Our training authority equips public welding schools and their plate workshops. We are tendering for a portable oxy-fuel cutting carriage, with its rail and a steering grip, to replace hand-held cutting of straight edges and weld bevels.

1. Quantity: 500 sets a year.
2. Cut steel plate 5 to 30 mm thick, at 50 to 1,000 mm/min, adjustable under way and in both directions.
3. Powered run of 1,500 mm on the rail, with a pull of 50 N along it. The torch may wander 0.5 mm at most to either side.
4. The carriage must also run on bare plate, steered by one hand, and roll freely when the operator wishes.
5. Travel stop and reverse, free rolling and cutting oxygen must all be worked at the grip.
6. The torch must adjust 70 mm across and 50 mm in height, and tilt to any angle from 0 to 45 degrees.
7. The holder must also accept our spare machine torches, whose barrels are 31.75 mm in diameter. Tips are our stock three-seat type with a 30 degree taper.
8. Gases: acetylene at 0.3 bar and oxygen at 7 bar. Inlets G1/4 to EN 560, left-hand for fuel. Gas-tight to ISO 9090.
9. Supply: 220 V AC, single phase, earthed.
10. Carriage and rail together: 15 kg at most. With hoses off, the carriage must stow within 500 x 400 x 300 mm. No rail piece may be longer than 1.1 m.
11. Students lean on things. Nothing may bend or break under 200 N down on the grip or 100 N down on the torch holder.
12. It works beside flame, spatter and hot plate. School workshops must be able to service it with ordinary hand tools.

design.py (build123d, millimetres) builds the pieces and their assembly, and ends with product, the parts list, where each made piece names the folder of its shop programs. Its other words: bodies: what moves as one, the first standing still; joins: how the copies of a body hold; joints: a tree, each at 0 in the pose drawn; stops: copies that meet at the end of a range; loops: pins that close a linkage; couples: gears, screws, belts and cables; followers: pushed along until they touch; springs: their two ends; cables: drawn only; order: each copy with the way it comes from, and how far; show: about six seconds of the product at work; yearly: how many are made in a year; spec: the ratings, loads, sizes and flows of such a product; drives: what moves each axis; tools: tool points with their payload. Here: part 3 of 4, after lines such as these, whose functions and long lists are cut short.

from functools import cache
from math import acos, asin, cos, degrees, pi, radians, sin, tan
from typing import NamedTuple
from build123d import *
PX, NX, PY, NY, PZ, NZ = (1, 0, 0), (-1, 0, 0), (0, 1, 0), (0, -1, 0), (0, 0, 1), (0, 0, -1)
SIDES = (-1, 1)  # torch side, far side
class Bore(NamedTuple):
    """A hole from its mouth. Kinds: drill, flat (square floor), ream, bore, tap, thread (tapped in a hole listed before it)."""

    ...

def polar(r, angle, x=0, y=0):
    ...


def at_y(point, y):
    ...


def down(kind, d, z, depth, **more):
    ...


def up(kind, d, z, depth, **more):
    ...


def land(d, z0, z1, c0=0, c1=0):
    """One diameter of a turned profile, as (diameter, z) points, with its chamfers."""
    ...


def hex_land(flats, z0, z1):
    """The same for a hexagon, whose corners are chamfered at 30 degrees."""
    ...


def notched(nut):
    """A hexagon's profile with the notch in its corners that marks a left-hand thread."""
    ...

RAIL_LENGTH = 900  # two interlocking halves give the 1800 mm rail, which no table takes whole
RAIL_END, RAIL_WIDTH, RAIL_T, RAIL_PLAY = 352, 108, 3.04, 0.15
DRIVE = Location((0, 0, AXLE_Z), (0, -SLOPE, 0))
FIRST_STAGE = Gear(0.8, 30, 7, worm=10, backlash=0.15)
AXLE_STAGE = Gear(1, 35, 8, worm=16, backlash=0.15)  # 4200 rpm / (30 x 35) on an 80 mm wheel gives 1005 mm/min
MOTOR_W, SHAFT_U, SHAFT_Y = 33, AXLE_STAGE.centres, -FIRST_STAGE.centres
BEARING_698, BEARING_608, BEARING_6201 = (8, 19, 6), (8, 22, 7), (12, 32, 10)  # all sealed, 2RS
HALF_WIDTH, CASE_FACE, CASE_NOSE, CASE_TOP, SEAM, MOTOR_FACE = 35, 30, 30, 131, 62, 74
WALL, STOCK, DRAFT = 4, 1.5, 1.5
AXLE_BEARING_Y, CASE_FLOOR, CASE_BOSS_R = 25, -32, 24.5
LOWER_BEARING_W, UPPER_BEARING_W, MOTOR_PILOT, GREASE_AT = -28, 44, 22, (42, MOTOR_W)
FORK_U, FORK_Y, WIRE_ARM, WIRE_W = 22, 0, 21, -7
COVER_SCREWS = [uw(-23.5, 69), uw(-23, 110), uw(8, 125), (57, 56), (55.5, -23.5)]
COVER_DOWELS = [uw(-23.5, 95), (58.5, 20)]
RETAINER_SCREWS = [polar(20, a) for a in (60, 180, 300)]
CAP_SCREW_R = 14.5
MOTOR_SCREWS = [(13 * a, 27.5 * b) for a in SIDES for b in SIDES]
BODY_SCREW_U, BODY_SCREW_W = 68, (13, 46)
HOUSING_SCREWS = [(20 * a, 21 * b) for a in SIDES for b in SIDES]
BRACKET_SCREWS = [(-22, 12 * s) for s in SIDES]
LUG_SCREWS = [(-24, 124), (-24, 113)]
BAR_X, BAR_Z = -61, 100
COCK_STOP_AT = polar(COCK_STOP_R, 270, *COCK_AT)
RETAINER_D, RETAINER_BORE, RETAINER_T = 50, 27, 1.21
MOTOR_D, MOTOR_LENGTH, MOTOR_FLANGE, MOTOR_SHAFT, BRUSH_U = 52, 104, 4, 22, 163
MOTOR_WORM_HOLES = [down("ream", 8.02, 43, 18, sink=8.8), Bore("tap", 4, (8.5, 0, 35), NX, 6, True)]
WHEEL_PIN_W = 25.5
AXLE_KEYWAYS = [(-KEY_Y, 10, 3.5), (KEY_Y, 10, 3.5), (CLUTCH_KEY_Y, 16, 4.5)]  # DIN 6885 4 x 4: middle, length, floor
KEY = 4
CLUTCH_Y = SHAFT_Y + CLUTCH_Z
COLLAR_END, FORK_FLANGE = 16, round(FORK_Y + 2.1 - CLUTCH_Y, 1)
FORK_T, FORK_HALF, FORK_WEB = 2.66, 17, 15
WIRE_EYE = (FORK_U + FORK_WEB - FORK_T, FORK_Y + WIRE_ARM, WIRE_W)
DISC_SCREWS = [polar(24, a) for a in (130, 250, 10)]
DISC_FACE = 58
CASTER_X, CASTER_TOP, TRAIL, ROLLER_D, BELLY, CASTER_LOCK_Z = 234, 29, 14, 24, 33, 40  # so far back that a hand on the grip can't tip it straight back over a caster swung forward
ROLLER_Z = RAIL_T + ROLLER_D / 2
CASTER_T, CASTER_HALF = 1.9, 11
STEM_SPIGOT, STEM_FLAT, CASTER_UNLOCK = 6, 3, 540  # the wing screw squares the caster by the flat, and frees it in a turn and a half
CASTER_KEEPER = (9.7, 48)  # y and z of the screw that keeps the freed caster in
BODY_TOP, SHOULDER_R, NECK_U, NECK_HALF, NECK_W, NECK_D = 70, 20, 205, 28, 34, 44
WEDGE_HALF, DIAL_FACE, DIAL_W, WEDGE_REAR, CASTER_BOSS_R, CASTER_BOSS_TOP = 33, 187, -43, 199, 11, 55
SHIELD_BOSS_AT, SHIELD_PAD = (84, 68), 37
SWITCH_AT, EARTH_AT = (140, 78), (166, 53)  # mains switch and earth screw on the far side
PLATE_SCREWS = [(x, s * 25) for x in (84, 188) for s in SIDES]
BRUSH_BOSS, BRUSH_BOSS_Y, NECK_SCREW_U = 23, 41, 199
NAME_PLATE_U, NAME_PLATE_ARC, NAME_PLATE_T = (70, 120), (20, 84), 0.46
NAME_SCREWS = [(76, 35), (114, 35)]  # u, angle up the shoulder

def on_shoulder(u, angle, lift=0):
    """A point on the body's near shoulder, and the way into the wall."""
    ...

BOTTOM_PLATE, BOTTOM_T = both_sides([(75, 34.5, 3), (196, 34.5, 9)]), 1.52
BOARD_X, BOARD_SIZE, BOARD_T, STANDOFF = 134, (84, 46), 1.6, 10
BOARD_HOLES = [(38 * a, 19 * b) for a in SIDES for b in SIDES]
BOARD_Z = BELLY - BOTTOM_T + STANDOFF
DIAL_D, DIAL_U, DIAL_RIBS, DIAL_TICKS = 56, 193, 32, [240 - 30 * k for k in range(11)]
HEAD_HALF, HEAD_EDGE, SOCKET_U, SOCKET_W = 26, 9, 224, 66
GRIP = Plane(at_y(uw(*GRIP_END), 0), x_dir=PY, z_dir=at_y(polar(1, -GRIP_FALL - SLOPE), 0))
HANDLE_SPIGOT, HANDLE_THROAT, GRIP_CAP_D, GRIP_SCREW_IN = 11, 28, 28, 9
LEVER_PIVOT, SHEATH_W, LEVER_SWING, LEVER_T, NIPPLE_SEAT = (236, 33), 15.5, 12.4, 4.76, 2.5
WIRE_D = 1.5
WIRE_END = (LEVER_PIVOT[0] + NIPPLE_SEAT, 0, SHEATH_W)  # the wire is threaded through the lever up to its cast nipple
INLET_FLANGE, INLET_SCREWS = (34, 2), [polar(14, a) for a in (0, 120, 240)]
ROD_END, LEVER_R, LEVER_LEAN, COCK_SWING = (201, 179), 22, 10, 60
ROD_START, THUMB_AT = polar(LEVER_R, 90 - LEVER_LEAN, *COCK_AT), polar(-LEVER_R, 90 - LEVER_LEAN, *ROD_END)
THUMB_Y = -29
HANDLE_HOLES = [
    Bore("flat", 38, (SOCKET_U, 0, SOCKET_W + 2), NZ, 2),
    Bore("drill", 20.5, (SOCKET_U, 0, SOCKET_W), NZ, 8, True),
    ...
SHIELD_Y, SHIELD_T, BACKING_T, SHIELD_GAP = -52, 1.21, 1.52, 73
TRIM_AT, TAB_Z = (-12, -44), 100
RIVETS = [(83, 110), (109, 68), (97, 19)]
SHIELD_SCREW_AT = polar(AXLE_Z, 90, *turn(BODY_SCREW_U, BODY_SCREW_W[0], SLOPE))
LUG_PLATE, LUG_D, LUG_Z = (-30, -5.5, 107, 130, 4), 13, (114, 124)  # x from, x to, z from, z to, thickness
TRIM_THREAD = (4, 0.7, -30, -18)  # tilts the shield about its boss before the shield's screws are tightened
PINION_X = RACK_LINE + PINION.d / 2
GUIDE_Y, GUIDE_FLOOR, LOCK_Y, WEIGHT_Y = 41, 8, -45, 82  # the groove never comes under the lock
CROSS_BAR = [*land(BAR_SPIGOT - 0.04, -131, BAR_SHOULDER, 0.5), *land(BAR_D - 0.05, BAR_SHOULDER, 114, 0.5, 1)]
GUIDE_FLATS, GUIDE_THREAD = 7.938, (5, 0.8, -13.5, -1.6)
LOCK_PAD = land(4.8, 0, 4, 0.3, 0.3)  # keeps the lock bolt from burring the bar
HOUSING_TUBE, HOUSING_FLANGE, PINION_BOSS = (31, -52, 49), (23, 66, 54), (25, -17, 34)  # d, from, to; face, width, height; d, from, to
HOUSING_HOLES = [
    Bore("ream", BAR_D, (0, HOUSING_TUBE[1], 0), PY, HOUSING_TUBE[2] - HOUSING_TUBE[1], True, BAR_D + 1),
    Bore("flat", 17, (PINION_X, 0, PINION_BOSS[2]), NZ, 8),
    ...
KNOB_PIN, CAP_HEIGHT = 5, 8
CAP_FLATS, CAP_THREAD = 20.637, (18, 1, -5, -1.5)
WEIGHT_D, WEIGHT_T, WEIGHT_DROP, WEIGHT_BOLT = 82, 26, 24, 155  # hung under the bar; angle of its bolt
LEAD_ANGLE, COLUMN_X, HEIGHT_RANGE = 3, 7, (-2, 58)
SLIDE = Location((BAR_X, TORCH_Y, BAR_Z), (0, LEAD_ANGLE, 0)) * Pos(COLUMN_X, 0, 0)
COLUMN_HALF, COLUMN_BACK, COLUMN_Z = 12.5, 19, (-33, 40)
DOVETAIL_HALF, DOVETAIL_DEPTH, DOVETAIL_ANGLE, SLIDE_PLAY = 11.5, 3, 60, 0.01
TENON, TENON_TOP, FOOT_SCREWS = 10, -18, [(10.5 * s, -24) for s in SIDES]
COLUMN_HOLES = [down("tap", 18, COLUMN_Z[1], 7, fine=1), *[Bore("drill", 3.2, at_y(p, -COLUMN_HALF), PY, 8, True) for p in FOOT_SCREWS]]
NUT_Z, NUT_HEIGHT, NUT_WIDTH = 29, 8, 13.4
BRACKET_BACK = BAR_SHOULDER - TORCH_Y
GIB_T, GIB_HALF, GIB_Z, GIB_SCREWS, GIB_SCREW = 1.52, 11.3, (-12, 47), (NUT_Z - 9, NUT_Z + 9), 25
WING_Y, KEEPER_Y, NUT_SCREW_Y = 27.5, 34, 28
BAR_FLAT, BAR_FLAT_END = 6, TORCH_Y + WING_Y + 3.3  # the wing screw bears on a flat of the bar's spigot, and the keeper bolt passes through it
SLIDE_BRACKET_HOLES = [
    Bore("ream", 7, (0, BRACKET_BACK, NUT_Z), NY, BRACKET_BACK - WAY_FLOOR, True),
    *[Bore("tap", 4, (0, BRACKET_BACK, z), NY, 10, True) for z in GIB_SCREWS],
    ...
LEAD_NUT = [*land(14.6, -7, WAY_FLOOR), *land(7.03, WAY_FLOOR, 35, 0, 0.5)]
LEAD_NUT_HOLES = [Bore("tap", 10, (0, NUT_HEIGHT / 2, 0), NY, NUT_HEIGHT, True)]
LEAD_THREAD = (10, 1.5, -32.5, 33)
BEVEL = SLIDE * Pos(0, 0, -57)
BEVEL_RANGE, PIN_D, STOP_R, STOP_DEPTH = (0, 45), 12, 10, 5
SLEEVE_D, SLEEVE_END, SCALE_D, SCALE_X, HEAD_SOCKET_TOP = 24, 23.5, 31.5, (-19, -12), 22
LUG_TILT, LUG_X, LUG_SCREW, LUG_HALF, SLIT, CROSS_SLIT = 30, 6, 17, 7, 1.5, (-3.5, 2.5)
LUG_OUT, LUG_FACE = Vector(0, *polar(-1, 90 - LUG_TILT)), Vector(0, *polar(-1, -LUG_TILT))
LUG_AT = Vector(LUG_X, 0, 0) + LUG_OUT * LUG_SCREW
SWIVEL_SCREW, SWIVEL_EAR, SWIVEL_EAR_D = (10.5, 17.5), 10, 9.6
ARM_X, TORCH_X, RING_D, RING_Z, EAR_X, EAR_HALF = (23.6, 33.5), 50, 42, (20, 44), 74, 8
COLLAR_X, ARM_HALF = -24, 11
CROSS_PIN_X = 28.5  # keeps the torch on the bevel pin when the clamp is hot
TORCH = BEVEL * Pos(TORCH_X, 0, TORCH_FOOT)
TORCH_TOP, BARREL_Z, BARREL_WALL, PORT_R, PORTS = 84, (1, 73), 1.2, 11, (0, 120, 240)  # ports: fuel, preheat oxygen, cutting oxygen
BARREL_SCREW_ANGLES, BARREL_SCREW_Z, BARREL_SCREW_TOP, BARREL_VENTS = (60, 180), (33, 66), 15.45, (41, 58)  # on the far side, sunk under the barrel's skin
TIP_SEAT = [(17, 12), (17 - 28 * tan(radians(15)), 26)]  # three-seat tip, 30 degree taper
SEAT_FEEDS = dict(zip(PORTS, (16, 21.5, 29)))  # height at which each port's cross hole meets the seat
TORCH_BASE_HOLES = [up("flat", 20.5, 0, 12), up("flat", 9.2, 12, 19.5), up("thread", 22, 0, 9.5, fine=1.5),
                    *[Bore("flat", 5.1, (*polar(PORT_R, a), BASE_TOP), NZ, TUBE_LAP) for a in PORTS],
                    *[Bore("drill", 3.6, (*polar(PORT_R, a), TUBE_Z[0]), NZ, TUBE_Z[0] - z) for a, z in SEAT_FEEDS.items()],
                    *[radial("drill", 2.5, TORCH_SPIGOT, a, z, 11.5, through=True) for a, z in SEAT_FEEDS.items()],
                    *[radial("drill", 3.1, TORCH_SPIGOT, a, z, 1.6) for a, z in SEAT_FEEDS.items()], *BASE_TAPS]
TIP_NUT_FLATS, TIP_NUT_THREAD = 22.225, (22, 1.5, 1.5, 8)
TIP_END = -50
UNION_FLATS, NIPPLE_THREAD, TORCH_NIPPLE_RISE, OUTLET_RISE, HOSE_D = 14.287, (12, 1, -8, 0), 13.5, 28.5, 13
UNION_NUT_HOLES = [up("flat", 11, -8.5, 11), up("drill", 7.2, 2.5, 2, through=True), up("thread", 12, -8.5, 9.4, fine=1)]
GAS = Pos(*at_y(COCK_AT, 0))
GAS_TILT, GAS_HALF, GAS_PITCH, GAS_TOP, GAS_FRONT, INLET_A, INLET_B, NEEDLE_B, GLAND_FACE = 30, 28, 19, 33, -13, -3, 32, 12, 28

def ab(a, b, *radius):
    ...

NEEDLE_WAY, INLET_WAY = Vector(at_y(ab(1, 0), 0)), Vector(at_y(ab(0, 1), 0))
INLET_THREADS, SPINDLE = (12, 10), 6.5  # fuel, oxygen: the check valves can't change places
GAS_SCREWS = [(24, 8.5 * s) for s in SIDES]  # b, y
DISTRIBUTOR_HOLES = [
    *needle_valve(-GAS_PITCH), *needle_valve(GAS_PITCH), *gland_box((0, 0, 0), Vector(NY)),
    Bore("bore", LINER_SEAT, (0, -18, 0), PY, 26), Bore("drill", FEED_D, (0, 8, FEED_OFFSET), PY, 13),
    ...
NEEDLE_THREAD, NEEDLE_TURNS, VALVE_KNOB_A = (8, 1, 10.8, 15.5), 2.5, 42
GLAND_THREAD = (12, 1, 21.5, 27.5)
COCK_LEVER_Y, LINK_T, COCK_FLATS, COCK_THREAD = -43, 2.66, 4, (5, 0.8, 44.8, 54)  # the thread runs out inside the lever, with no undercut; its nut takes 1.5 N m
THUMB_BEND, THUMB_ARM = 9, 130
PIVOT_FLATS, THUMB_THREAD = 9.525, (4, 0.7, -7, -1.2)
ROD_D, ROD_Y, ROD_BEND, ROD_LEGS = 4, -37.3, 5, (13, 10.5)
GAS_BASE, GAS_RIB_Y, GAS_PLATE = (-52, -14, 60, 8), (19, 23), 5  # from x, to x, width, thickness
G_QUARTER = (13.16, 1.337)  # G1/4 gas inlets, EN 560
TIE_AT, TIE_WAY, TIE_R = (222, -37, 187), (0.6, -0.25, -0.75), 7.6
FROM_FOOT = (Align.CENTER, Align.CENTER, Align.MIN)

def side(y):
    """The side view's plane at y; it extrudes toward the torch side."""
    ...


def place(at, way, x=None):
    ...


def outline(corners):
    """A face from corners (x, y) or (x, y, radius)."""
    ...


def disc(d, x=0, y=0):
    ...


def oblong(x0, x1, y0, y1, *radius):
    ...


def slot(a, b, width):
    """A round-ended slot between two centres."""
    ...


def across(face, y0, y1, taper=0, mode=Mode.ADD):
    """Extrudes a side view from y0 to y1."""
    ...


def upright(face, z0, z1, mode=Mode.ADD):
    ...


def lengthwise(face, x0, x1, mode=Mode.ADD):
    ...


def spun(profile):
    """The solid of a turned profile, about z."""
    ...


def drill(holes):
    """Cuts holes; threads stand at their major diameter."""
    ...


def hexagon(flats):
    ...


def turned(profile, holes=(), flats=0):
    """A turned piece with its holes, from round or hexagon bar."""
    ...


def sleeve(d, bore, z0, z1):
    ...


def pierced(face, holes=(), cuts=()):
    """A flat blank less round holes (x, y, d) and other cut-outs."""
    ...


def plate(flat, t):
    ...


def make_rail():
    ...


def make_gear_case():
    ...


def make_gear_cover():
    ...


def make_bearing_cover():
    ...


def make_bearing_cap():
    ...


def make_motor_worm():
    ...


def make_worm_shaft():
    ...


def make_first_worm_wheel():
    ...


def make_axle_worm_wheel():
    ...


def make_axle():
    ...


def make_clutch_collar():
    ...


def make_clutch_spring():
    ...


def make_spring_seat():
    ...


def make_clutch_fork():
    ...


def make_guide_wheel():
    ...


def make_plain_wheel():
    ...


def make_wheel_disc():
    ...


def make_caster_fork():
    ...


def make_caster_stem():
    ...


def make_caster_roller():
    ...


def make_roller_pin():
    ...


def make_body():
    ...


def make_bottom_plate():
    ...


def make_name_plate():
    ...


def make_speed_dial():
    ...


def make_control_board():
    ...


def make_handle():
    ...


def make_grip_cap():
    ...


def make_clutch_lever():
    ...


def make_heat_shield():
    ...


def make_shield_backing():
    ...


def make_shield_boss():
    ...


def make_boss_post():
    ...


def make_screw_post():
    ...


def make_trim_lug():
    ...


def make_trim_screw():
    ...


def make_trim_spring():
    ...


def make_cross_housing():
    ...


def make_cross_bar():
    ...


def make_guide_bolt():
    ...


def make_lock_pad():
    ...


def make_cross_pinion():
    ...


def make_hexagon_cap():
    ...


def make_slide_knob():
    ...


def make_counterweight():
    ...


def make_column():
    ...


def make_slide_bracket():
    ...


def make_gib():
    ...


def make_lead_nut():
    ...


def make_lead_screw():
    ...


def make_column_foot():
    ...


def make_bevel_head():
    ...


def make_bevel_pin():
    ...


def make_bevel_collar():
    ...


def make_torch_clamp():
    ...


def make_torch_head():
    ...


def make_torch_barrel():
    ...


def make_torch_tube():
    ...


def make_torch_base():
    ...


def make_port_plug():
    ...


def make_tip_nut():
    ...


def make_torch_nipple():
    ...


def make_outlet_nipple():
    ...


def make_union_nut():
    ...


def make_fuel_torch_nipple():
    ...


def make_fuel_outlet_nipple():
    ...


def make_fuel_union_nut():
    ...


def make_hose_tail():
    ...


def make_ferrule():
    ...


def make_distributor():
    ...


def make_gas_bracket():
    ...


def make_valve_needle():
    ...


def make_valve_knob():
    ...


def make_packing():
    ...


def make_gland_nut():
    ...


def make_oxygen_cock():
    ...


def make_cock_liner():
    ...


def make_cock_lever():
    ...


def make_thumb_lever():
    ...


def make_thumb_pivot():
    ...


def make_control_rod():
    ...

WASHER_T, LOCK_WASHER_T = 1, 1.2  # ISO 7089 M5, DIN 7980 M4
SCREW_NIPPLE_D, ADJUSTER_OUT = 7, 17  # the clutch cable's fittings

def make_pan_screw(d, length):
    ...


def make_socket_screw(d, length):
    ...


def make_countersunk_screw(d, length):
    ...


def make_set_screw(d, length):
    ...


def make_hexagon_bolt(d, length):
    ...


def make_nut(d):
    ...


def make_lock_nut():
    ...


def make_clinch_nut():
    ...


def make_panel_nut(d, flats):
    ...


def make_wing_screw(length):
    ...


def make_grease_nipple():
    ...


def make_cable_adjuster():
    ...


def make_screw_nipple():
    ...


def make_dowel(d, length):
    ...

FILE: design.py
def make_spring_pin(d, length):
    with BuildPart() as pin:
        add(sleeve(d, 0.6 * d, -length / 2, length / 2))
        upright(oblong(-0.15, 0.15, -d, 0), -length / 2, length / 2, Mode.SUBTRACT)
    return pin.part


def make_key(length):
    return plate(oblong(-length / 2, length / 2, -KEY / 2, KEY / 2, KEY / 2), KEY)


def make_rivet(d, grip):
    with BuildPart() as rivet:
        add(spun([*land(1.75 * d, -grip - 0.6 * d, -grip), *land(d, -grip, 0), *land(1.75 * d, 0, 0.6 * d)]))
        fillet(rivet.edges().group_by(Axis.Z)[0] + rivet.edges().group_by(Axis.Z)[-1], 0.55 * d)
    return rivet.part


def make_e_clip():
    return plate(pierced(disc(11), [(0, 0, 5)], [oblong(0, 6, -2.05, 2.05)]), 0.7)


def make_push_clip():
    return plate(pierced(disc(9.5), [(0, 0, ROD_D)], [slot((0, 0), polar(3, 90 * k), 0.6) for k in range(4)]), 0.8)


def make_inner_ring(bore, outside, width):
    return sleeve(bore + 0.32 * (outside - bore), bore, 0, width)


def make_outer_ring(bore, outside, width):
    """With balls and shields, which stand back from the ring's faces."""
    shield = outside - 0.32 * (outside - bore)
    return turned(land(outside, 0, width), [up("flat", shield, 0, 0.3), down("flat", shield, width, 0.3), up("flat", bore + 0.32 * (outside - bore) + 0.06, 0, width)])


def make_motor_stator():
    with BuildPart() as stator:
        add(spun([*land(MOTOR_PILOT - 0.04, -3, 0, 0.3), *land(MOTOR_D, 0, MOTOR_LENGTH, 0, 3)]))
        upright(oblong(-18, 18, -31.5, 31.5, 5), 0, MOTOR_FLANGE)
        lengthwise(disc(13, 0, BRUSH_U - MOTOR_FACE), -28.5, 28.5)  # brush caps
        for s in SIDES:
            lengthwise(oblong(-5, 5, BRUSH_U - MOTOR_FACE - 0.7, BRUSH_U - MOTOR_FACE + 0.7), s * 27.3, s * 29, Mode.SUBTRACT)
            upright(oblong(s * 8 - 2.4, s * 8 + 2.4, 9.6, 10.4), MOTOR_LENGTH, MOTOR_LENGTH + 5)  # tabs
        drill([up("flat", 8.1, -3, 104), up("flat", 33, 14, 82), *[Bore("drill", 4.5, (*p, 0), PZ, MOTOR_FLANGE, True) for p in MOTOR_SCREWS]])
    return stator.part


def make_motor_rotor():
    with BuildPart() as rotor:
        add(spun([*land(8, -MOTOR_SHAFT, 18, 0.5), *land(26, 18, 28, 3), *land(32, 28, 70), *land(26, 70, 80, 0, 3), *land(18, 80, 95), *land(8, 95, 100.9)]))  # armature, commutator
        upright(oblong(3.5, 5, -4, 4), -MOTOR_SHAFT, -6, Mode.SUBTRACT)
    return rotor.part


def make_potentiometer():
    with BuildPart() as body:
        add(spun([*land(24, -10, 0, 0.8), *land(8, 0, 8, 0, 0.3)]))
        upright(oblong(-10.7, 10.7, -17, 0), -3.3, -1.9)
        for x in (-7.5, 0, 7.5):
            upright(oblong(x - 1.1, x + 1.1, -22, 0), -3.8, -3.3)
        upright(oblong(11.05, 11.95, -1.2, 1.2), -0.5, 1.5)  # locating tab
        drill([down("flat", 6.1, 8, 9.5)])
    return body.part


def make_toggle_switch():
    with BuildPart() as switch:
        upright(oblong(-6.6, 6.6, -6.1, 6.1), -9.7, 0)
        upright(disc(6), 0, 9)
        with Locations(*[(x, y, -11.8) for x in (-4.7, 0, 4.7) for y in (-2.4, 2.4)]):
            Box(0.8, 2, 4.2)
        drill([down("flat", 4.4, 9, 4.4)])
    return switch.part


def make_toggle_lever():
    with BuildPart() as lever:
        Sphere(2.16)
        Cone(1, 1.8, 14, align=FROM_FOOT)
        fillet(lever.edges().group_by(Axis.Z)[-1], 1.2)
    return lever.part


def make_mains_inlet():
    with BuildPart() as inlet:
        add(spun([*land(20, -8, 0, 0.5), *land(INLET_FLANGE[0], 0, INLET_FLANGE[1]), *land(22, INLET_FLANGE[1], 14, 0, 0.5)]))
        drill([down("flat", 18, 14, 11), *[Bore("drill", 3.2, (*p, 0), PZ, INLET_FLANGE[1], True) for p in INLET_SCREWS]])
        for a in (90, 210, 330):
            upright(disc(2.5, *polar(5.5, a)), -12, 11)
    return inlet.part


def make_mains_plug():
    with BuildPart() as plug:
        add(spun([*land(25, 5, 17, 0.6, 0.6), *land(23, 17, 32, 0, 2.5), *land(14, 32, 41, 0, 0.5)]))
        across(oblong(-10, 10, 35, 40, 1), -3, 3)  # cord clamp
        for s in SIDES:
            across(disc(4, s * 7.5, 37.5), -3, -5.5)
        drill([up("flat", 22, 5, 9), down("flat", 10, 41, 8)])
        upright(disc(17.8), 3.5, 14)
        drill([Bore("flat", 2.55, (*polar(5.5, a), 3.5), PZ, 8) for a in (90, 210, 330)])
    return plug.part


def make_earth_terminal():
    with BuildPart() as terminal:
        upright(pierced(disc(8), [(0, 0, 4.3)]), 0, 0.75)
        upright(oblong(3, 8, -1.6, 1.6), 0, 0.75)
        lengthwise(disc(4.3, 0, 2.2), 7, 17)
    return terminal.part


def make_cutting_tip():
    (wide, low), (narrow, high) = TIP_SEAT

    def cone(z):
        return wide + (narrow - wide) * (z - low) / (high - low), z

    grooves = [p for z in (SEAT_FEEDS[0], SEAT_FEEDS[120]) for p in (cone(z - 1.4), (6.6, z - 1.4), (6.6, z + 1.4), cone(z + 1.4))]
    profile = [(8, TIP_END), (12.5, TIP_END + 9), (15, TIP_END + 22), (15, 8), *land(19, 8, 11), cone(11), *grooves, cone(high)]
    preheat = [Bore("flat", 1.4, (*polar(2.8, 60 * k), TIP_END), PZ, SEAT_FEEDS[120] + 1 - TIP_END) for k in range(6)]
    return turned(profile, [up("flat", 1.2, TIP_END, 12), down("flat", 2.6, high, high - TIP_END - 11), *preheat])


def make_check_valve(d):
    return turned([*land(d, -7, 1, 0.5), *land(d + 4, 1, 7), *hex_land(17, 7, 17), *land(G_QUARTER[0], 17, 29, 0, 0.6)], [down("flat", 5, 29, 36, sink=9.4)], 17)


def make_sealing_ring(d):
    return sleeve(d + 4, d + 0.2, 0, 1)


def make_supply_nut(left=False):
    profile = hex_land(19, 19, 34)
    return turned(notched(profile) if left else profile, [up("flat", G_QUARTER[0], 19, 12.5), down("flat", 9.2, 34, 3)], 19)


def make_supply_tail():
    return turned([(6.4, 27.5), (9.4, 29), *land(11.4, 29, 31.5), *land(9, 31.5, 41), *land(8, 41, 56, 0, 0.6)], [up("flat", 5, 27, 29)])


def make_hose_clip():
    with BuildPart() as clip:
        add(sleeve(16.6, 15, 0, 9))
        with Locations((0, 0, 4.5)), PolarLocations(8.3, 15, 45, 270, endpoint=True):
            Box(0.8, 1, 5, mode=Mode.SUBTRACT)  # the band's rack
        across(disc(8, 11.6, 4.5), -6, 6)  # worm housing
        across(Pos(11.6, 4.5) * hexagon(6), -6, -10)
    return clip.part


def make_hose_tie():
    rims = [outline([(*polar(TIE_R + 2 * r, a), r) for a in PORTS]) for r in (HOSE_D / 2 + 1.1, HOSE_D / 2)]
    with BuildPart() as tie:
        upright(pierced(rims[0], cuts=rims[1:]), -1.8, 1.8)
        upright(oblong(-15, -11, -2.5, 2.5, 0.5), -2.8, 2.8)  # ratchet head
    return tie.part


# ================================================================ places
ORIGIN = (0, 0, 0)
TOWARD, AWAY = place(ORIGIN, NY, PX), place(ORIGIN, PY, PX)
WHEELS = [DRIVE * TOWARD, DRIVE * AWAY]
SHAFT = DRIVE * place((SHAFT_U, SHAFT_Y, 0), PZ, NX)
WORM, MOTOR = (DRIVE * place((u, 0, MOTOR_W), PX, NY) for u in (SHAFT_U, MOTOR_FACE))
ROLLER_AT = Pos(CASTER_X + TRAIL, 0, ROLLER_Z) * AWAY
POT = DRIVE * place((DIAL_FACE - WALL, 0, DIAL_W), PX, PY)
DIAL_AT = POT * Pos(0, 0, DIAL_U - DIAL_FACE + WALL) * Rot(0, 0, -75)
DIRECTION, MAINS = DRIVE * GRIP.location * Pos(0, 0, -4) * Rot(0, 0, 90), place(at_y(SWITCH_AT, WEDGE_HALF - WALL), PY, PZ)
EARTH = place(at_y(EARTH_AT, WEDGE_HALF - WALL), NY, PZ)
TOGGLE_PIVOT = Pos(0, 0, 6.9)
INLET = DRIVE * Pos(SOCKET_U, 0, SOCKET_W)
BAR, PINION_AT = Pos(BAR_X, 0, BAR_Z), Pos(BAR_X + PINION_X, 0, BAR_Z)
LOCK = BAR * place((-CROSS_BAR[-2][0] / 2, LOCK_Y, 0), NX)
CAPS = [PINION_AT * Pos(0, 0, PINION_BOSS[2]), SLIDE * Pos(0, 0, COLUMN_Z[1])]
KNOBS = [cap * Pos(0, 0, CAP_HEIGHT + 0.2) for cap in CAPS]
WEIGHT_WAY = Vector(at_y(polar(1, WEIGHT_BOLT), 0))
NEEDLES = [GAS * place(at_y(ab(0, NEEDLE_B), s * GAS_PITCH), NEEDLE_WAY, INLET_WAY) for s in SIDES]
GLANDS = [*NEEDLES, GAS * TOWARD]
SUPPLIES = [GAS * place(at_y(ab(INLET_A, INLET_B), s * GAS_PITCH), INLET_WAY, NEEDLE_WAY) for s in SIDES]
TORCH_PORTS = [TORCH * Pos(*polar(PORT_R, a), TORCH_TOP + TORCH_NIPPLE_RISE) for a in PORTS]
OUTLETS = [GAS * Pos(0, k * GAS_PITCH, GAS_TOP + OUTLET_RISE) for k in (-1, 0, 1)]
UNIONS = TORCH_PORTS + OUTLETS
UNION_NUTS = ["Fuel union nut-1", "Union nut-1", "Union nut-2", "Fuel union nut-2", "Union nut-3", "Union nut-4"]
BARREL_SCREWS = [TORCH * place((*polar(BARREL_SCREW_TOP, a), z), (*polar(1, a), 0)) for z in BARREL_SCREW_Z for a in BARREL_SCREW_ANGLES]
ADJUSTER = DRIVE * place((SEAM, *WIRE_EYE[1:]), PX, PZ)
SCREW_NIPPLE = DRIVE * place((WIRE_EYE[0] - SCREW_NIPPLE_D / 2, *WIRE_EYE[1:]), PY, PX)
CASTER_LOCK = place((CASTER_X + STEM_FLAT + 16, 0, CASTER_LOCK_Z), PX, (0, *polar(1, -20)))
ROD_WAY = Vector(at_y(tuple(Vector(ROD_END) - Vector(ROD_START)), 0)).normalized()
TIE = place(TIE_AT, TIE_WAY, Vector(TIE_WAY).cross(Vector(NY))) * Rot(0, 0, -40)
SHIELD_FACE = SHIELD_Y - BACKING_T - SHIELD_T
PLATE_Z = BELLY - BOTTOM_T

if __name__ == "__main__":
    def at_each(piece, places):
        return [where * piece for where in places]

    lower_seat, upper_seat = (SHAFT * Pos(0, 0, w) for w in (LOWER_BEARING_W, UPPER_BEARING_W))
    large_seats = [wheel * Pos(0, 0, AXLE_BEARING_Y) for wheel in WHEELS]
    keyways = [DRIVE * place((floor, y, 0), PX, PY) for y, _, floor in AXLE_KEYWAYS]
    assembly = Compound(children=[
        *at_each(make_rail(), [Location((RAIL_END - RAIL_LENGTH, 0, 0), (0, 0, a)) for a in (0, 180)]),  # Rail
        DRIVE * make_gear_case(),  # Gear case-1
        DRIVE * make_gear_cover(),  # Gear cover-1
        *at_each(make_dowel(3, 10), [DRIVE * place(at_y(p, CASE_FACE - 6), PY) for p in COVER_DOWELS]),  # Cover dowel
        *at_each(make_pan_screw(4, 12), [DRIVE * place(at_y(p, HALF_WIDTH), PY) for p in COVER_SCREWS]),  # Cover screw
        DRIVE * place(at_y(GREASE_AT, HALF_WIDTH), PY) * make_grease_nipple(),  # Grease nipple-1
        lower_seat * make_outer_ring(*BEARING_608),  # Worm bearing outer-1
        lower_seat * make_inner_ring(*BEARING_608),  # Worm bearing inner-1
        upper_seat * make_outer_ring(*BEARING_698),  # Upper bearing outer-1
        upper_seat * make_inner_ring(*BEARING_698),  # Upper bearing inner-1
        *at_each(make_outer_ring(*BEARING_6201), large_seats),  # Axle bearing outer
        *at_each(make_inner_ring(*BEARING_6201), large_seats),  # Axle bearing inner
        *at_each(make_bearing_cover(), [DRIVE * side(y).location for y in (-HALF_WIDTH, HALF_WIDTH + RETAINER_T)]),  # Bearing cover
        *at_each(make_pan_screw(3, 6), [DRIVE * place(at_y(p, s * (HALF_WIDTH + RETAINER_T)), (0, s, 0)) for s in SIDES for p in RETAINER_SCREWS]),  # Bearing cover screw
        SHAFT * Pos(0, 0, -CASE_NOSE) * make_bearing_cap(),  # Bearing cap-1
        *at_each(make_pan_screw(3, 10), [SHAFT * place((s * CAP_SCREW_R, 0, -CASE_NOSE - 3), NZ) for s in SIDES]),  # Bearing cap screw
        MOTOR * make_motor_stator(),  # Motor stator-1
        MOTOR * make_motor_rotor(),  # Motor rotor-1
        *at_each(make_socket_screw(4, 12), [MOTOR * Pos(*p, MOTOR_FLANGE + LOCK_WASHER_T) for p in MOTOR_SCREWS]),  # Motor screw
        *at_each(sleeve(7, 4.1, 0, LOCK_WASHER_T), [*[MOTOR * Pos(*p, MOTOR_FLANGE) for p in MOTOR_SCREWS], EARTH * Pos(0, 0, 0.75)]),  # Lock washer
        WORM * make_motor_worm(),  # Motor worm-1
        *at_each(make_set_screw(4, 5), [WORM * place(MOTOR_WORM_HOLES[1].at, PX), DIAL_AT * place((0, -8, 6), NY)]),  # Set screw
        SHAFT * make_worm_shaft(),  # Worm shaft-1
        SHAFT * place((0, 0, MOTOR_W), PZ, NY) * make_first_worm_wheel(),  # First worm wheel-1
        *at_each(make_spring_pin(2.5, 16), [SHAFT * place((0, 0, WHEEL_PIN_W), PY), *[k * place((0, 0, KNOB_PIN), PY) for k in KNOBS],
                                            BEVEL * place((CROSS_PIN_X, 0, 0), PY)]),  # Spring pin
        DRIVE * AWAY * make_axle(),  # Axle-1
        DRIVE * Pos(0, SHAFT_Y, 0) * AWAY * make_axle_worm_wheel(),  # Axle worm wheel-1
        DRIVE * Pos(0, CLUTCH_Y, 0) * AWAY * make_clutch_collar(),  # Clutch collar-1
        keyways[2] * make_key(16),  # Clutch key-1
        *at_each(make_key(10), keyways[:2]),  # Wheel key
        DRIVE * AWAY * Pos(0, 0, CLUTCH_Y + COLLAR_END) * make_clutch_spring(),  # Clutch spring-1
        DRIVE * AWAY * make_spring_seat(),  # Spring seat-1
        DRIVE * place((FORK_U + FORK_WEB, FORK_Y, 0), NX, PY) * make_clutch_fork(),  # Clutch fork-1
        *at_each(make_dowel(4, 6), [DRIVE * place((0, FORK_Y, s * 11.1), (0, 0, s)) for s in SIDES]),  # Fork pin
        DRIVE * Pos(FORK_U, FORK_Y, -CASE_NOSE) * make_dowel(5, 50),  # Fork pivot-1
        WHEELS[0] * make_guide_wheel(),  # Guide wheel-1
        WHEELS[1] * make_plain_wheel(),  # Plain wheel-1
        *at_each(make_wheel_disc(), WHEELS),  # Wheel disc
        *at_each(make_countersunk_screw(5, 16), [wheel * Pos(0, 0, DISC_FACE) for wheel in WHEELS]),  # Axle screw
        *at_each(make_pan_screw(3, 12), [wheel * Pos(*p, DISC_FACE) for wheel in WHEELS for p in DISC_SCREWS]),  # Disc screw
        DRIVE * make_body(),  # Body-1
        *at_each(make_pan_screw(4, 12), [DRIVE * place((BODY_SCREW_U, s * HALF_WIDTH, w), (0, s, 0)) for s in SIDES for w in BODY_SCREW_W][1:]),  # Body screw
        DRIVE * make_name_plate(),  # Name plate-1
        *at_each(make_pan_screw(3, 4), [DRIVE * place(*on_shoulder(*p, NAME_PLATE_T)) * Rot(180, 0, 0) for p in NAME_SCREWS]),  # Name plate screw
        place((CASTER_X, 0, CASTER_TOP), NZ, PX) * make_caster_fork(),  # Caster fork-1
        Pos(CASTER_X, 0, CASTER_TOP) * make_caster_stem(),  # Caster stem-1
        place((CASTER_X, *CASTER_KEEPER), PY) * make_pan_screw(3, 6),  # Caster keeper-1
        ROLLER_AT * make_caster_roller(),  # Caster roller-1
        ROLLER_AT * make_roller_pin(),  # Roller pin-1
        ROLLER_AT * Pos(0, 0, CASTER_HALF + 0.22) * make_e_clip(),  # Roller clip-1
        *at_each(make_wing_screw(16), [CASTER_LOCK,
                                       BEVEL * place(LUG_AT + LUG_FACE * LUG_HALF, LUG_FACE, PX) * Rot(0, 0, 58),
                                       BEVEL * place((EAR_X, -EAR_HALF, sum(RING_Z) / 2), NY, PX) * Rot(0, 0, -25)]),  # Wing screw
        Pos(0, 0, PLATE_Z) * make_bottom_plate(),  # Bottom plate-1
        *at_each(make_pan_screw(4, 8), [place((*p, PLATE_Z), NZ) for p in PLATE_SCREWS]),  # Plate screw
        *at_each(sleeve(4.2, 3, 0, STANDOFF), [Pos(BOARD_X + x, y, PLATE_Z) for x, y in BOARD_HOLES]),  # Standoff
        Pos(BOARD_X, 0, BOARD_Z) * make_control_board(),  # Control board-1
        *at_each(make_pan_screw(3, 6), [Pos(BOARD_X + x, y, BOARD_Z + BOARD_T) for x, y in BOARD_HOLES]),  # Board screw
        place(at_y(EARTH_AT, WEDGE_HALF - 1), PY) * make_pan_screw(4, 10),  # Earth screw-1
        EARTH * make_earth_terminal(),  # Earth terminal-1
        EARTH * Pos(0, 0, 0.75 + LOCK_WASHER_T) * make_nut(4),  # Earth nut-1
        POT * make_potentiometer(),  # Potentiometer-1
        POT * turned(land(6, -1.4, 30, 0, 0.5)),  # Potentiometer shaft-1
        POT * Pos(0, 0, 3) * make_panel_nut(8, 11),  # Potentiometer nut-1
        DIAL_AT * make_speed_dial(),  # Speed dial-1
        *at_each(make_toggle_switch(), [DIRECTION, MAINS]),  # Toggle switch
        *at_each(make_toggle_lever(), [DIRECTION * TOGGLE_PIVOT, MAINS * TOGGLE_PIVOT]),  # Toggle lever
        *at_each(make_panel_nut(6, 8), [DIRECTION * Pos(0, 0, 3), MAINS * Pos(0, 0, 3)]),  # Toggle nut
        DRIVE * make_handle(),  # Handle-1
        *at_each(make_pan_screw(4, 10), [DRIVE * place((NECK_SCREW_U, s * (NECK_HALF - 3), NECK_W), (0, s, 0)) for s in SIDES]),  # Handle screw
        DRIVE * GRIP.location * make_grip_cap(),  # Grip cap-1

        *at_each(make_countersunk_screw(3, 8), [DRIVE * GRIP.location * place((s * 18, 0, -GRIP_SCREW_IN), (s, 0, 0)) for s in SIDES]),  # Grip screw
        DRIVE * Pos(*at_y(LEVER_PIVOT, LEVER_T / 2)) * TOWARD * make_clutch_lever(),  # Clutch lever-1
        DRIVE * place(at_y(LEVER_PIVOT, -25), PY) * make_dowel(6, 50),  # Lever pivot-1
        SCREW_NIPPLE * make_screw_nipple(),  # Screw nipple-1
        SCREW_NIPPLE * Pos(0, 0, 5.5) * make_set_screw(4, 5),  # Wire screw-1
        ADJUSTER * make_cable_adjuster(),  # Cable adjuster-1
        ADJUSTER * make_nut(5),  # Adjuster nut-1
        DRIVE * place(WIRE_END, PX) * sleeve(4.5, WIRE_D, 0, 4),  # Wire nipple-1
        INLET * make_mains_inlet(),  # Mains inlet-1
        *at_each(make_pan_screw(3, 8), [INLET * Pos(*p, INLET_FLANGE[1]) for p in INLET_SCREWS]),  # Inlet screw
        INLET * make_mains_plug(),  # Mains plug-1
        side(SHIELD_Y).location * make_shield_backing(),  # Shield backing-1
        side(SHIELD_Y - BACKING_T).location * make_heat_shield(),  # Heat shield-1
        *at_each(make_rivet(3, BACKING_T + SHIELD_T), [place(at_y(p, SHIELD_FACE), NY) for p in RIVETS]),  # Shield rivet
        place(at_y(SHIELD_BOSS_AT, SHIELD_Y), PY) * make_boss_post(),  # Boss post-1
        place(at_y(SHIELD_SCREW_AT, SHIELD_Y), PY) * make_screw_post(),  # Screw post-1
        place(at_y(SHIELD_BOSS_AT, SHIELD_FACE), NY) * make_shield_boss(),  # Shield boss-1
        place(at_y(SHIELD_BOSS_AT, SHIELD_FACE - 2), NY) * make_socket_screw(5, 30),  # Boss screw-1
        place(at_y(SHIELD_SCREW_AT, SHIELD_FACE), NY) * make_pan_screw(4, 35),  # Shield screw-1
        Location() * make_trim_lug(),  # Trim lug-1
        *at_each(make_socket_screw(4, 10), [place(at_y(p, -HALF_WIDTH - LUG_PLATE[4]), NY) for p in LUG_SCREWS]),  # Lug screw
        Pos(*TRIM_AT, LUG_Z[1]) * make_trim_screw(),  # Trim screw-1
        place((*TRIM_AT, TAB_Z - BACKING_T), NZ) * make_clinch_nut(),  # Trim nut-1
        Pos(*TRIM_AT, TAB_Z) * make_trim_spring(),  # Trim spring-1
        BAR * make_cross_housing(),  # Cross housing-1
        *at_each(make_socket_screw(5, 20), [BAR * place((HOUSING_FLANGE[0], *p), NX) for p in HOUSING_SCREWS]),  # Housing screw
        BAR * AWAY * make_cross_bar(),  # Cross bar-1
        PINION_AT * make_cross_pinion(),  # Cross pinion-1
        *at_each(make_hexagon_cap(), CAPS),  # Hexagon cap
        *at_each(make_slide_knob(), KNOBS),  # Slide knob
        LOCK * make_lock_pad(),  # Lock pad-1
        LOCK * Pos(0, 0, LOCK_PAD[-1][1] + 25) * make_hexagon_bolt(6, 25),  # Lock bolt-1
        BAR * place((-GUIDE_FLOOR - 16.1, GUIDE_Y, 0), NX) * make_guide_bolt(),  # Guide bolt-1
        BAR * place((-17, GUIDE_Y, 0), NX) * make_nut(5),  # Guide nut-1
        BAR * Pos(0, WEIGHT_Y, -WEIGHT_DROP) * AWAY * make_counterweight(),  # Counterweight-1
        BAR * Pos(0, WEIGHT_Y + WEIGHT_T / 2, 0) * place(WEIGHT_WAY * (CROSS_BAR[-2][0] / 2 + 20), WEIGHT_WAY) * make_hexagon_bolt(10, 20),  # Weight bolt-1
        SLIDE * make_slide_bracket(),  # Slide bracket-1
        SLIDE * place((-COLUMN_X - BAR_FLAT - 8, WING_Y, 0), NX, (0, *polar(1, 35))) * make_wing_screw(8),  # Bracket wing screw-1
        SLIDE * place((22, KEEPER_Y, 0), PX) * make_hexagon_bolt(4, 35),  # Keeper bolt-1
        SLIDE * place(SLIDE_BRACKET_HOLES[-1].at, PX) * make_nut(4),  # Keeper nut-1
        SLIDE * Pos(0, 0, NUT_Z) * AWAY * make_lead_nut(),  # Lead nut-1
        SLIDE * place((LEAD_NUT[2][0] / 2 + 16, NUT_SCREW_Y, NUT_Z), PX) * make_set_screw(3, 16),  # Lead nut screw-1
        SLIDE * side(COLUMN_BACK + SLIDE_PLAY + GIB_T).location * make_gib(),  # Gib-1
        *at_each(make_set_screw(4, GIB_SCREW), [SLIDE * place((0, COLUMN_BACK + SLIDE_PLAY + GIB_T + GIB_SCREW, z), PY) for z in GIB_SCREWS]),  # Gib screw
        *at_each(make_nut(4), [SLIDE * place((0, BRACKET_BACK, z), PY, PX) for z in GIB_SCREWS]),  # Gib nut
        SLIDE * make_column(),  # Column-1
        SLIDE * make_lead_screw(),  # Lead screw-1
        SLIDE * make_column_foot(),  # Column foot-1
        *at_each(make_pan_screw(3, 16), [SLIDE * place(at_y(p, -COLUMN_HALF), NY) for p in FOOT_SCREWS]),  # Foot screw
        BEVEL * make_bevel_head(),  # Bevel head-1
        BEVEL * place(at_y(SWIVEL_SCREW, -SWIVEL_EAR), NY) * make_pan_screw(4, 20),  # Swivel screw-1
        BEVEL * place(ORIGIN, PX, NZ) * make_bevel_pin(),  # Bevel pin-1
        BEVEL * place(ORIGIN, PX, NZ) * make_bevel_collar(),  # Bevel collar-1
        BEVEL * place((COLLAR_X, -14.5, 0), NY) * make_pan_screw(4, 10),  # Collar screw-1
        BEVEL * place((SCALE_X[0] + STOP_DEPTH - 0.5, 0, -STOP_R), NX) * make_dowel(4, 12),  # Bevel stop pin-1
        BEVEL * make_torch_clamp(),  # Torch clamp-1
        TORCH * make_torch_base(),  # Torch base-1
        *at_each(make_port_plug(), [TORCH * place((0, 0, z), (*polar(1, a), 0)) for a, z in SEAT_FEEDS.items()]),  # Port plug
        TORCH * make_torch_barrel(),  # Torch barrel-1
        *at_each(make_countersunk_screw(3, 6), BARREL_SCREWS),  # Barrel screw
        TORCH * make_torch_head(),  # Torch head-1
        *at_each(make_torch_tube(), [TORCH * Pos(*polar(PORT_R, a)) for a in PORTS]),  # Torch tube
        TORCH * make_cutting_tip(),  # Cutting tip-1
        TORCH * make_tip_nut(),  # Tip nut-1
        TORCH_PORTS[0] * make_fuel_torch_nipple(),  # Fuel torch nipple-1
        *at_each(make_torch_nipple(), TORCH_PORTS[1:]),  # Torch nipple
        OUTLETS[0] * make_fuel_outlet_nipple(),  # Fuel outlet nipple-1
        *at_each(make_outlet_nipple(), OUTLETS[1:]),  # Outlet nipple
        *at_each(make_hose_tail(), UNIONS),  # Hose tail
        *at_each(make_fuel_union_nut(), [TORCH_PORTS[0], OUTLETS[0]]),  # Fuel union nut
        *at_each(make_union_nut(), TORCH_PORTS[1:] + OUTLETS[1:]),  # Union nut
        *at_each(make_ferrule(), UNIONS),  # Ferrule
        TIE * make_hose_tie(),  # Hose tie-1
        GAS * make_gas_bracket(),  # Gas bracket-1
        *at_each(make_socket_screw(5, 16), [Pos(*p, CASE_TOP + GAS_BASE[3]) for p in BRACKET_SCREWS]),  # Bracket screw
        GAS * make_distributor(),  # Distributor-1
        *at_each(make_socket_screw(4, 12), [GAS * place(at_y(ab(GAS_FRONT - GAS_PLATE, b), y), -NEEDLE_WAY) for b, y in GAS_SCREWS]),  # Distributor screw
        *at_each(make_valve_needle(), NEEDLES),  # Valve needle
        *at_each(make_packing(), GLANDS),  # Packing
        *at_each(make_gland_nut(), GLANDS),  # Gland nut
        *at_each(make_valve_knob(), [n * Pos(0, 0, VALVE_KNOB_A) for n in NEEDLES]),  # Valve knob
        *at_each(make_spring_pin(2, 10), [n * place((0, 0, VALVE_KNOB_A + 3), PY) for n in NEEDLES]),  # Valve pin
        GAS * TOWARD * make_cock_liner(),  # Cock liner-1
        GAS * TOWARD * make_oxygen_cock(),  # Oxygen cock-1
        GAS * side(COCK_LEVER_Y).location * make_cock_lever(),  # Cock lever-1
        GAS * side(COCK_LEVER_Y - LINK_T).location * sleeve(10, 5.3, 0, WASHER_T),  # Washer-1
        GAS * side(COCK_LEVER_Y - LINK_T - WASHER_T).location * make_lock_nut(),  # Cock nut-1
        place(at_y(COCK_STOP_AT, 9 - HALF_WIDTH), NY) * make_dowel(5, 20),  # Cock stop pin-1
        place(at_y(ROD_START, ROD_Y), ROD_WAY.cross(Vector(PY)), ROD_WAY) * make_control_rod(),  # Control rod-1
        *at_each(make_push_clip(), [place(at_y(ROD_START, COCK_LEVER_Y - LINK_T - 0.3), NY), place(at_y(ROD_END, THUMB_Y + 0.2), PY)]),  # Rod clip
        place(at_y(THUMB_AT, THUMB_Y - LINK_T - 0.1), PY, at_y(polar(1, 90 - LEVER_LEAN - THUMB_ARM), 0)) * make_thumb_lever(),  # Thumb lever-1
        place(at_y(THUMB_AT, THUMB_Y), NY) * make_thumb_pivot(),  # Thumb pivot-1
        SUPPLIES[0] * make_sealing_ring(INLET_THREADS[0]),  # Fuel seal-1
        SUPPLIES[1] * make_sealing_ring(INLET_THREADS[1]),  # Oxygen seal-1
        SUPPLIES[0] * make_check_valve(INLET_THREADS[0]),  # Fuel check valve-1
        SUPPLIES[1] * make_check_valve(INLET_THREADS[1]),  # Oxygen check valve-1
        *at_each(make_supply_tail(), SUPPLIES),  # Supply tail
        SUPPLIES[0] * make_supply_nut(left=True),  # Fuel hose nut-1
        SUPPLIES[1] * make_supply_nut(),  # Oxygen hose nut-1
        *at_each(make_hose_clip(), [SUPPLIES[0] * Pos(0, 0, 42) * Rot(0, 0, 90), SUPPLIES[1] * Pos(0, 0, 47)]),  # Hose clip
    ])


# ================================================================ product
def spot(frame, *point):
    return [round(v, 3) for v in (frame * Pos(*(point or ORIGIN))).position]


def aim(frame, way=PZ):
    return [round(v, 6) for v in (frame * Pos(*way)).position - frame.position]


def copies(name, last, first=1):
    return [f"{name}-{k}" for k in range(first, last + 1)]


def put(names, way=None, travel=40, **more):
    return {"put": [names] if isinstance(names, str) else names, **({"from": list(way), "travel": travel} if way else {}), **more}


def group(name, *steps):
    return {"group": name, "steps": list(steps)}


def thread(male, d, pitch, z0, z1):
    return {"male": male, "d": d, "pitch": pitch, "from": [0, 0, z0], "to": [0, 0, z1]}


def left_hand(entry):
    return {**entry, "left": True}


def tapped(holes):
    return [{"male": False, "d": h.d, "pitch": h.pitch, "from": list(h.at), "to": list(Vector(h.at) + Vector(h.way) * h.depth)} for h in holes if h.kind in ("tap", "thread")]


def joint(name, kind, on, moves, frame, way=PZ, **more):
    return {"name": name, "type": kind, "on": on, "moves": moves, "at": spot(frame), "axis": aim(frame, way), **more}


def all_put(steps):
    return [name for step in steps for name in (all_put(step["steps"]) if "group" in step else step["put"]) if name[0] != "@"]


U, W, BACK_U, BACK_W = (aim(DRIVE, way) for way in (PX, PZ, NX, NZ))
RISE, SINK, AFT, FORE = (aim(SLIDE, way) for way in (PZ, NZ, PX, NX))
GRIP_OUT, GRIP_IN = aim(DIRECTION), aim(DIRECTION, NZ)
SILVER, YELLOW_ZINC = "#b4b8b8 paint", "#b9a648 zinc steel"
MADE = {
    ("structural steel S355", "#55554c blackened steel"): ["Rail"],
    ("aluminium A356", SILVER): ["Body", "Handle", "Gear case"],
    ("aluminium A356", "aluminium"): ["Cross housing", "Torch clamp", "Gas bracket"],
    ("aluminium 6061-T6", "aluminium"): ["Gear cover", "Bearing cap", "Wheel disc", "Speed dial", "Grip cap", "Shield boss", "Boss post", "Screw post", "Slide knob", "Slide bracket"],
    ("alloy steel 42CrMo4", "steel"): ["Motor worm", "Worm shaft", "Clutch collar", "Cross pinion"],
    ("steel C45", "steel"): ["Axle", "Spring seat"],
    ("stainless steel 303", "stainless steel"): ["Cross bar", "Lead screw", "Bevel pin", "Roller pin", "Trim screw", "Thumb pivot"],
    ("steel C45", "zinc steel"): ["Guide wheel", "Plain wheel", "Caster roller", "Guide bolt"],
    ("mild steel S235", "black paint"): ["Counterweight"],
    ("mild steel S235", YELLOW_ZINC): ["Caster stem"],
    ("steel DC01", YELLOW_ZINC): ["Caster fork"],
    ("steel DC01", "zinc steel"): ["Heat shield", "Bottom plate", "Bearing cover", "Clutch fork", "Cock lever", "Thumb lever", "Gib"],
    ("mild steel S235", "zinc steel"): ["Clutch lever", "Control rod"],
    ("steel DC01", "#6e3b22 paint"): ["Shield backing"],
    ("spring steel", "steel"): ["Clutch spring", "Trim spring"],
    ("phosphor bronze", "bronze"): ["First worm wheel", "Axle worm wheel", "Lead nut"],
    ("brass C360", "brass"): ["Column", "Column foot", "Hexagon cap", "Bevel collar", "Trim lug", "Tip nut", "Hose tail", "Outlet nipple", "Distributor", "Gland nut", "Valve knob",
                              "Valve needle", "Oxygen cock", "Lock pad", "Fuel outlet nipple", "Torch tube", "Port plug"],
    ("brass C360", "chrome"): ["Torch head", "Torch base", "Torch nipple", "Union nut", "Fuel torch nipple", "Fuel union nut"],
    ("brass C260", "chrome"): ["Torch barrel"],
    ("brass C260", "brass"): ["Ferrule", "Name plate"],
    ("brass CC754S", "brass"): ["Bevel head"],
    ("PTFE", "white plastic"): ["Packing", "Cock liner"],
    ("FR4", "green"): ["Control board"]}
PLANNED = {
    "Column": tapped(COLUMN_HOLES), "Cross housing": tapped(HOUSING_HOLES), "Lead nut": tapped(LEAD_NUT_HOLES), "Torch base": tapped(TORCH_BASE_HOLES),
    "Union nut": tapped(UNION_NUT_HOLES), "Distributor": tapped(DISTRIBUTOR_HOLES), "Handle": tapped(HANDLE_HOLES),
    "Slide bracket": tapped(SLIDE_BRACKET_HOLES), "Fuel union nut": [left_hand(*tapped(UNION_NUT_HOLES))],
    **{name: [left_hand(thread(True, *NIPPLE_THREAD))] for name in ("Fuel torch nipple", "Fuel outlet nipple")},
    **{name: [thread(True, *size)] for name, size in {
        "Hexagon cap": CAP_THREAD, "Lead screw": LEAD_THREAD, "Tip nut": TIP_NUT_THREAD, "Torch nipple": NIPPLE_THREAD, "Outlet nipple": NIPPLE_THREAD, "Valve needle": NEEDLE_THREAD,
        "Gland nut": GLAND_THREAD, "Oxygen cock": COCK_THREAD, "Thumb pivot": THUMB_THREAD, "Trim screw": TRIM_THREAD, "Guide bolt": GUIDE_THREAD}.items()}}
STANDARD = {  # set screws, wheel screws, hexagon caps and the thumb pivot go in with thread locker
    "ISO7045 M3x4": ["Name plate screw"], "ISO7045 M3x6": ["Bearing cover screw", "Board screw", "Caster keeper"], "ISO7045 M3x8": ["Inlet screw"], "ISO7045 M3x10": ["Bearing cap screw"],
    "ISO7045 M3x12": ["Disc screw"], "ISO7045 M3x16": ["Foot screw"], "ISO7045 M4x8": ["Plate screw"], "ISO7045 M4x10": ["Handle screw", "Collar screw", "Earth screw"],
    "ISO7045 M4x12": ["Cover screw", "Body screw"], "ISO7045 M4x20": ["Swivel screw"], "ISO7045 M4x35": ["Shield screw"],
    "ISO4762 M4x10": ["Lug screw"], "ISO4762 M4x12": ["Motor screw", "Distributor screw"], "ISO4762 M5x16": ["Bracket screw"], "ISO4762 M5x20": ["Housing screw"], "ISO4762 M5x30": ["Boss screw"],
    "ISO10642 M3x6": ["Barrel screw"], "ISO10642 M3x8": ["Grip screw"], "ISO10642 M5x16": ["Axle screw"],
    "ISO4026 M3x16": ["Lead nut screw"], "ISO4026 M4x5": ["Set screw", "Wire screw"], "ISO4026 M4x25": ["Gib screw"],
    "ISO4017 M4x35": ["Keeper bolt"], "ISO4017 M6x25": ["Lock bolt"], "ISO4017 M10x20": ["Weight bolt"],
    "ISO4032 M4": ["Earth nut", "Keeper nut", "Gib nut"], "ISO7040 M5": ["Cock nut"], "ISO4032 M5": ["Guide nut", "Adjuster nut"], "DIN6799 5": ["Roller clip"],
    "ISO7089 M5": ["Washer"], "CLINCH M4": ["Trim nut"], "ISO2338 3x10": ["Cover dowel"], "ISO2338 4x6": ["Fork pin"],
    "ISO2338 6x50": ["Lever pivot"], "RIVET 3x2.73": ["Shield rivet"], "STANDOFF M3x10": ["Standoff"],
    "BEARING 698": ["Upper bearing outer", "Upper bearing inner"], "BEARING 608": ["Worm bearing outer", "Worm bearing inner"], "BEARING 6201": ["Axle bearing outer", "Axle bearing inner"]}
MOTOR_NAME = "brushed DC motor 52 mm, flange mounted, 110 V 30 W 4200 rpm"
POT_NAME, TOGGLE_NAME = "rotary potentiometer 24 mm, 10k linear, round shaft 30, M8", "miniature toggle switch, 2 poles, centre off, 6 mm bush, 3 A 250 V"
UNITS = {  # name: as sold, material, finish, grams, threads
    "Motor stator": (MOTOR_NAME, "steel", "black paint", 680), "Motor rotor": (MOTOR_NAME, "steel", "steel", 300),
    "Potentiometer": (POT_NAME, "zinc steel", "zinc steel", 20, thread(True, 8, 0.75, 1, 8)), "Potentiometer shaft": (POT_NAME, "aluminium", "aluminium", 2.2),
    "Potentiometer nut": ("panel nut M8x0.75", "brass", "nickel", 1, thread(False, 8, 0.75, 0, 2)),
    "Toggle switch": (TOGGLE_NAME, "thermoset plastic", "nickel", 4.4, thread(True, 6, 0.75, 0.5, 9)), "Toggle lever": (TOGGLE_NAME, "brass", "chrome", 0.9),
    "Toggle nut": ("panel nut M6x0.75", "brass", "nickel", 0.5, thread(False, 6, 0.75, 0, 2)),
    "Mains inlet": ("circular metal mains inlet connector, 2 poles and earth, 250 V 10 A, three-hole flange", "zinc alloy", "nickel", 38, thread(True, 22, 1, 3, 14)),
    "Mains plug": ("circular metal cord plug, screw-locked, with cord clamp, 2 poles and earth, 250 V 10 A", "zinc alloy", "nickel", 48, thread(False, 22, 1, 5, 14)),
    "Earth terminal": ("bare crimp ring lug for an M4 earth screw", "copper", "tin", 0.6),
    "Wing screw": ("wing screw M6 x 16, long boss, zinc steel", "steel", "zinc steel", 16, thread(True, 6, 1, -16, 0)),
    "Bracket wing screw": ("wing screw M6 x 8, long boss, zinc steel", "steel", "zinc steel", 14, thread(True, 6, 1, -8, 0)),
    "Spring pin": ("slotted spring pin ISO 8752 2.5 x 16", "spring steel", "blackened steel", 0.4), "Valve pin": ("slotted spring pin ISO 8752 2 x 10", "spring steel", "blackened steel", 0.2),
    "Wheel key": ("parallel key DIN6885 A 4 x 4 x 10", "steel C45", "steel", 1.2), "Clutch key": ("parallel key DIN6885 A 4 x 4 x 16", "steel C45", "steel", 1.9),
    "Cutting tip": ("oxy-acetylene cutting tip, three-seat 30 degree taper, size 1", "copper", "#70757a chrome", 85),
    "Fuel check valve": ("gas non-return valve, M12x1 to G1/4 left-hand, EN 560", "brass", "brass", 43, thread(True, 12, 1, -7, 0), left_hand(thread(True, *G_QUARTER, 17, 29))),
    "Oxygen check valve": ("gas non-return valve, M10x1 to G1/4, EN 560, degreased", "brass", "brass", 38, thread(True, 10, 1, -7, 0), thread(True, *G_QUARTER, 17, 29)),
    "Fuel hose nut": ("hose nut G1/4 left-hand, EN 560", "brass", "brass", 23, left_hand(thread(False, *G_QUARTER, 19, 30))),
    "Oxygen hose nut": ("hose nut G1/4, EN 560", "brass", "brass", 23, thread(False, *G_QUARTER, 19, 30)),
    "Oxygen seal": ("flat sealing ring DIN 7603 10 x 14 x 1, copper, for M10", "copper", "copper", 0.6),
    "Fuel seal": ("flat sealing ring DIN 7603 12 x 16 x 1, aluminium, for M12", "aluminium", "aluminium", 0.2),  # no copper in acetylene
    "Lock washer": ("spring lock washer M4, DIN 7980, square section, 4.1 x 7 x 1.2", "zinc steel", "zinc steel", 0.2),
    "Bevel stop pin": ("hardened dowel pin 4 m6 x 12, steel, ISO 8734", "hardened steel, 60 HRC", "ground steel", 1.2),
    "Cock stop pin": ("hardened dowel pin 5 m6 x 20, steel, ISO 8734", "hardened steel, 60 HRC", "ground steel", 3.1),
    "Fork pivot": ("hardened dowel pin 5 m6 x 50, steel, ISO 8734", "hardened steel, 60 HRC", "ground steel", 7.7),
    "Wire nipple": ("end nipple 4.5 x 4, cast on the 1.5 mm control cable", "zinc alloy", "zinc steel", 0.4),
    "Screw nipple": ("screw nipple 7 x 9 for a 1.5 mm control cable, M4", "zinc steel", "zinc steel", 2, thread(False, 4, 0.7, -0.8, 5.5)),
    "Cable adjuster": ("control cable adjusting screw M5 x 16 for a 4 mm sheath", "zinc steel", "zinc steel", 4, thread(True, 5, 0.8, -8, ADJUSTER_OUT - 9)),
    "Grease nipple": ("straight cone-head grease nipple, M6", "zinc steel", "zinc steel", 3.1, thread(True, 6, 1, -5.5, 0)),
    "Supply tail": ("hose tail for G1/4 nut and 8 mm hose, EN 560", "brass", "brass", 9),
    "Rod clip": ("push-on retaining clip for a 4 mm rod", "spring steel", "zinc steel", 0.3),
    "Hose clip": ("worm-drive hose clip 10-16, DIN 3017", "stainless steel", "stainless steel", 11), "Hose tie": ("cable tie 3.6 x 140, nylon", "PA6", "#c9c08a plastic", 0.7)}

TORCH_NIPPLES, OUTLET_NIPPLES = ["Fuel torch nipple-1", *copies("Torch nipple", 2)], ["Fuel outlet nipple-1", *copies("Outlet nipple", 2)]
ORDER = [
    group("carriage",
          put("Gear case-1"),
          put(["Upper bearing outer-1", "Upper bearing inner-1"], BACK_W, 90), put("First worm wheel-1", PY, 70),
          group("worm shaft", put("Worm shaft-1"), put(["Worm bearing outer-1", "Worm bearing inner-1"], BACK_W)),
          put("@worm shaft", BACK_W, 90), put("Spring pin-1", PY, 60),
          group("motor", put(["Motor stator-1", "Motor rotor-1"]), put("Motor worm-1", BACK_U), put("Set screw-1", NY)),
          put("@motor", U, 60, lead=FIRST_STAGE.lead, at=spot(WORM)), put(copies("Lock washer", 4), U, 120), put(copies("Motor screw", 4), U, 120),
          put(["Axle bearing outer-1", "Axle bearing inner-1"], NY), put("Bearing cover-1", NY), put(copies("Bearing cover screw", 3), NY),
          put("Axle worm wheel-1", PY, 60, lead=pi * AXLE_STAGE.d / tan(radians(AXLE_STAGE.helix)), at=spot(DRIVE)),
          group("fork", put("Clutch fork-1"), put("Fork pin-1", BACK_W), put("Fork pin-2", W)),
          group("clutch", put("Axle-1"), put("Clutch key-1", U), put("Clutch collar-1", PY, 65), put("Clutch spring-1", PY, 50), put("Spring seat-1", PY), put("@fork", U)),
          put("@clutch", PY, 90), put("Fork pivot-1", BACK_W, 60), put("Bearing cap-1", BACK_W), put(copies("Bearing cap screw", 2), BACK_W),
          group("adjuster", put("Cable adjuster-1"), put("Adjuster nut-1", BACK_U)), put("@adjuster", U),
          group("body", put("Body-1"),
                put(["Potentiometer-1", "Potentiometer shaft-1"], path=[[-40 * v for v in U], [0, 0, -70]]), put("Potentiometer nut-1", U),
                put("Speed dial-1", U, 20), put("Set screw-2", aim(DIAL_AT, NY)),
                put(["Toggle switch-2", "Toggle lever-2"], path=[[0, -30, 0], [0, 0, -70]]), put("Toggle nut-2", PY),
                put("Earth screw-1", PY), *[put(c, path=[[0, -15, 0], [0, 0, -70]]) for c in ("Earth terminal-1", "Lock washer-5", "Earth nut-1")],
                put("Name plate-1", NY), *[put(f"Name plate screw-{k + 1}", aim(DRIVE, -Vector(on_shoulder(*p)[1]))) for k, p in enumerate(NAME_SCREWS)]),
          put("@body", U, 130), put("Body screw-1", NY), put(copies("Body screw", 3, 2), PY),
          group("electrics", put("Bottom plate-1"), put(copies("Standoff", 4), NZ), put("Control board-1", PZ), put(copies("Board screw", 4), PZ)),
          group("reverser", put("Grip cap-1"), put(["Toggle switch-1", "Toggle lever-1"], GRIP_IN), put("Toggle nut-1", GRIP_OUT)),
          group("trigger", put("Clutch lever-1"), put("Wire nipple-1", U)),
          group("handle", put("Handle-1"), put("@trigger", BACK_W, 50), put("Lever pivot-1", PY, 60), put("@reverser", GRIP_OUT), put("Grip screw-1", NY), put("Grip screw-2", PY)),
          put("@handle", U), put("Handle screw-1", NY), put("Handle screw-2", PY), put("Mains inlet-1", W), put(copies("Inlet screw", 3), W),
          put("Screw nipple-1", PY), put("Wire screw-1", PY),  # the clutch wire is drawn taut and set while the gear case is open
          put(copies("Cover dowel", 2), PY), put("Gear cover-1", PY), put(copies("Cover screw", 5), PY), put("Grease nipple-1", PY),
          put(["Axle bearing outer-2", "Axle bearing inner-2"], PY), put("Bearing cover-2", PY), put(copies("Bearing cover screw", 6, 4), PY),
          put(copies("Wheel key", 2), U, 10),
          put("Guide wheel-1", NY), put("Wheel disc-1", NY), put(["Axle screw-1", *copies("Disc screw", 3)], NY),
          put("Plain wheel-1", PY), put("Wheel disc-2", PY), put(["Axle screw-2", *copies("Disc screw", 6, 4)], PY),
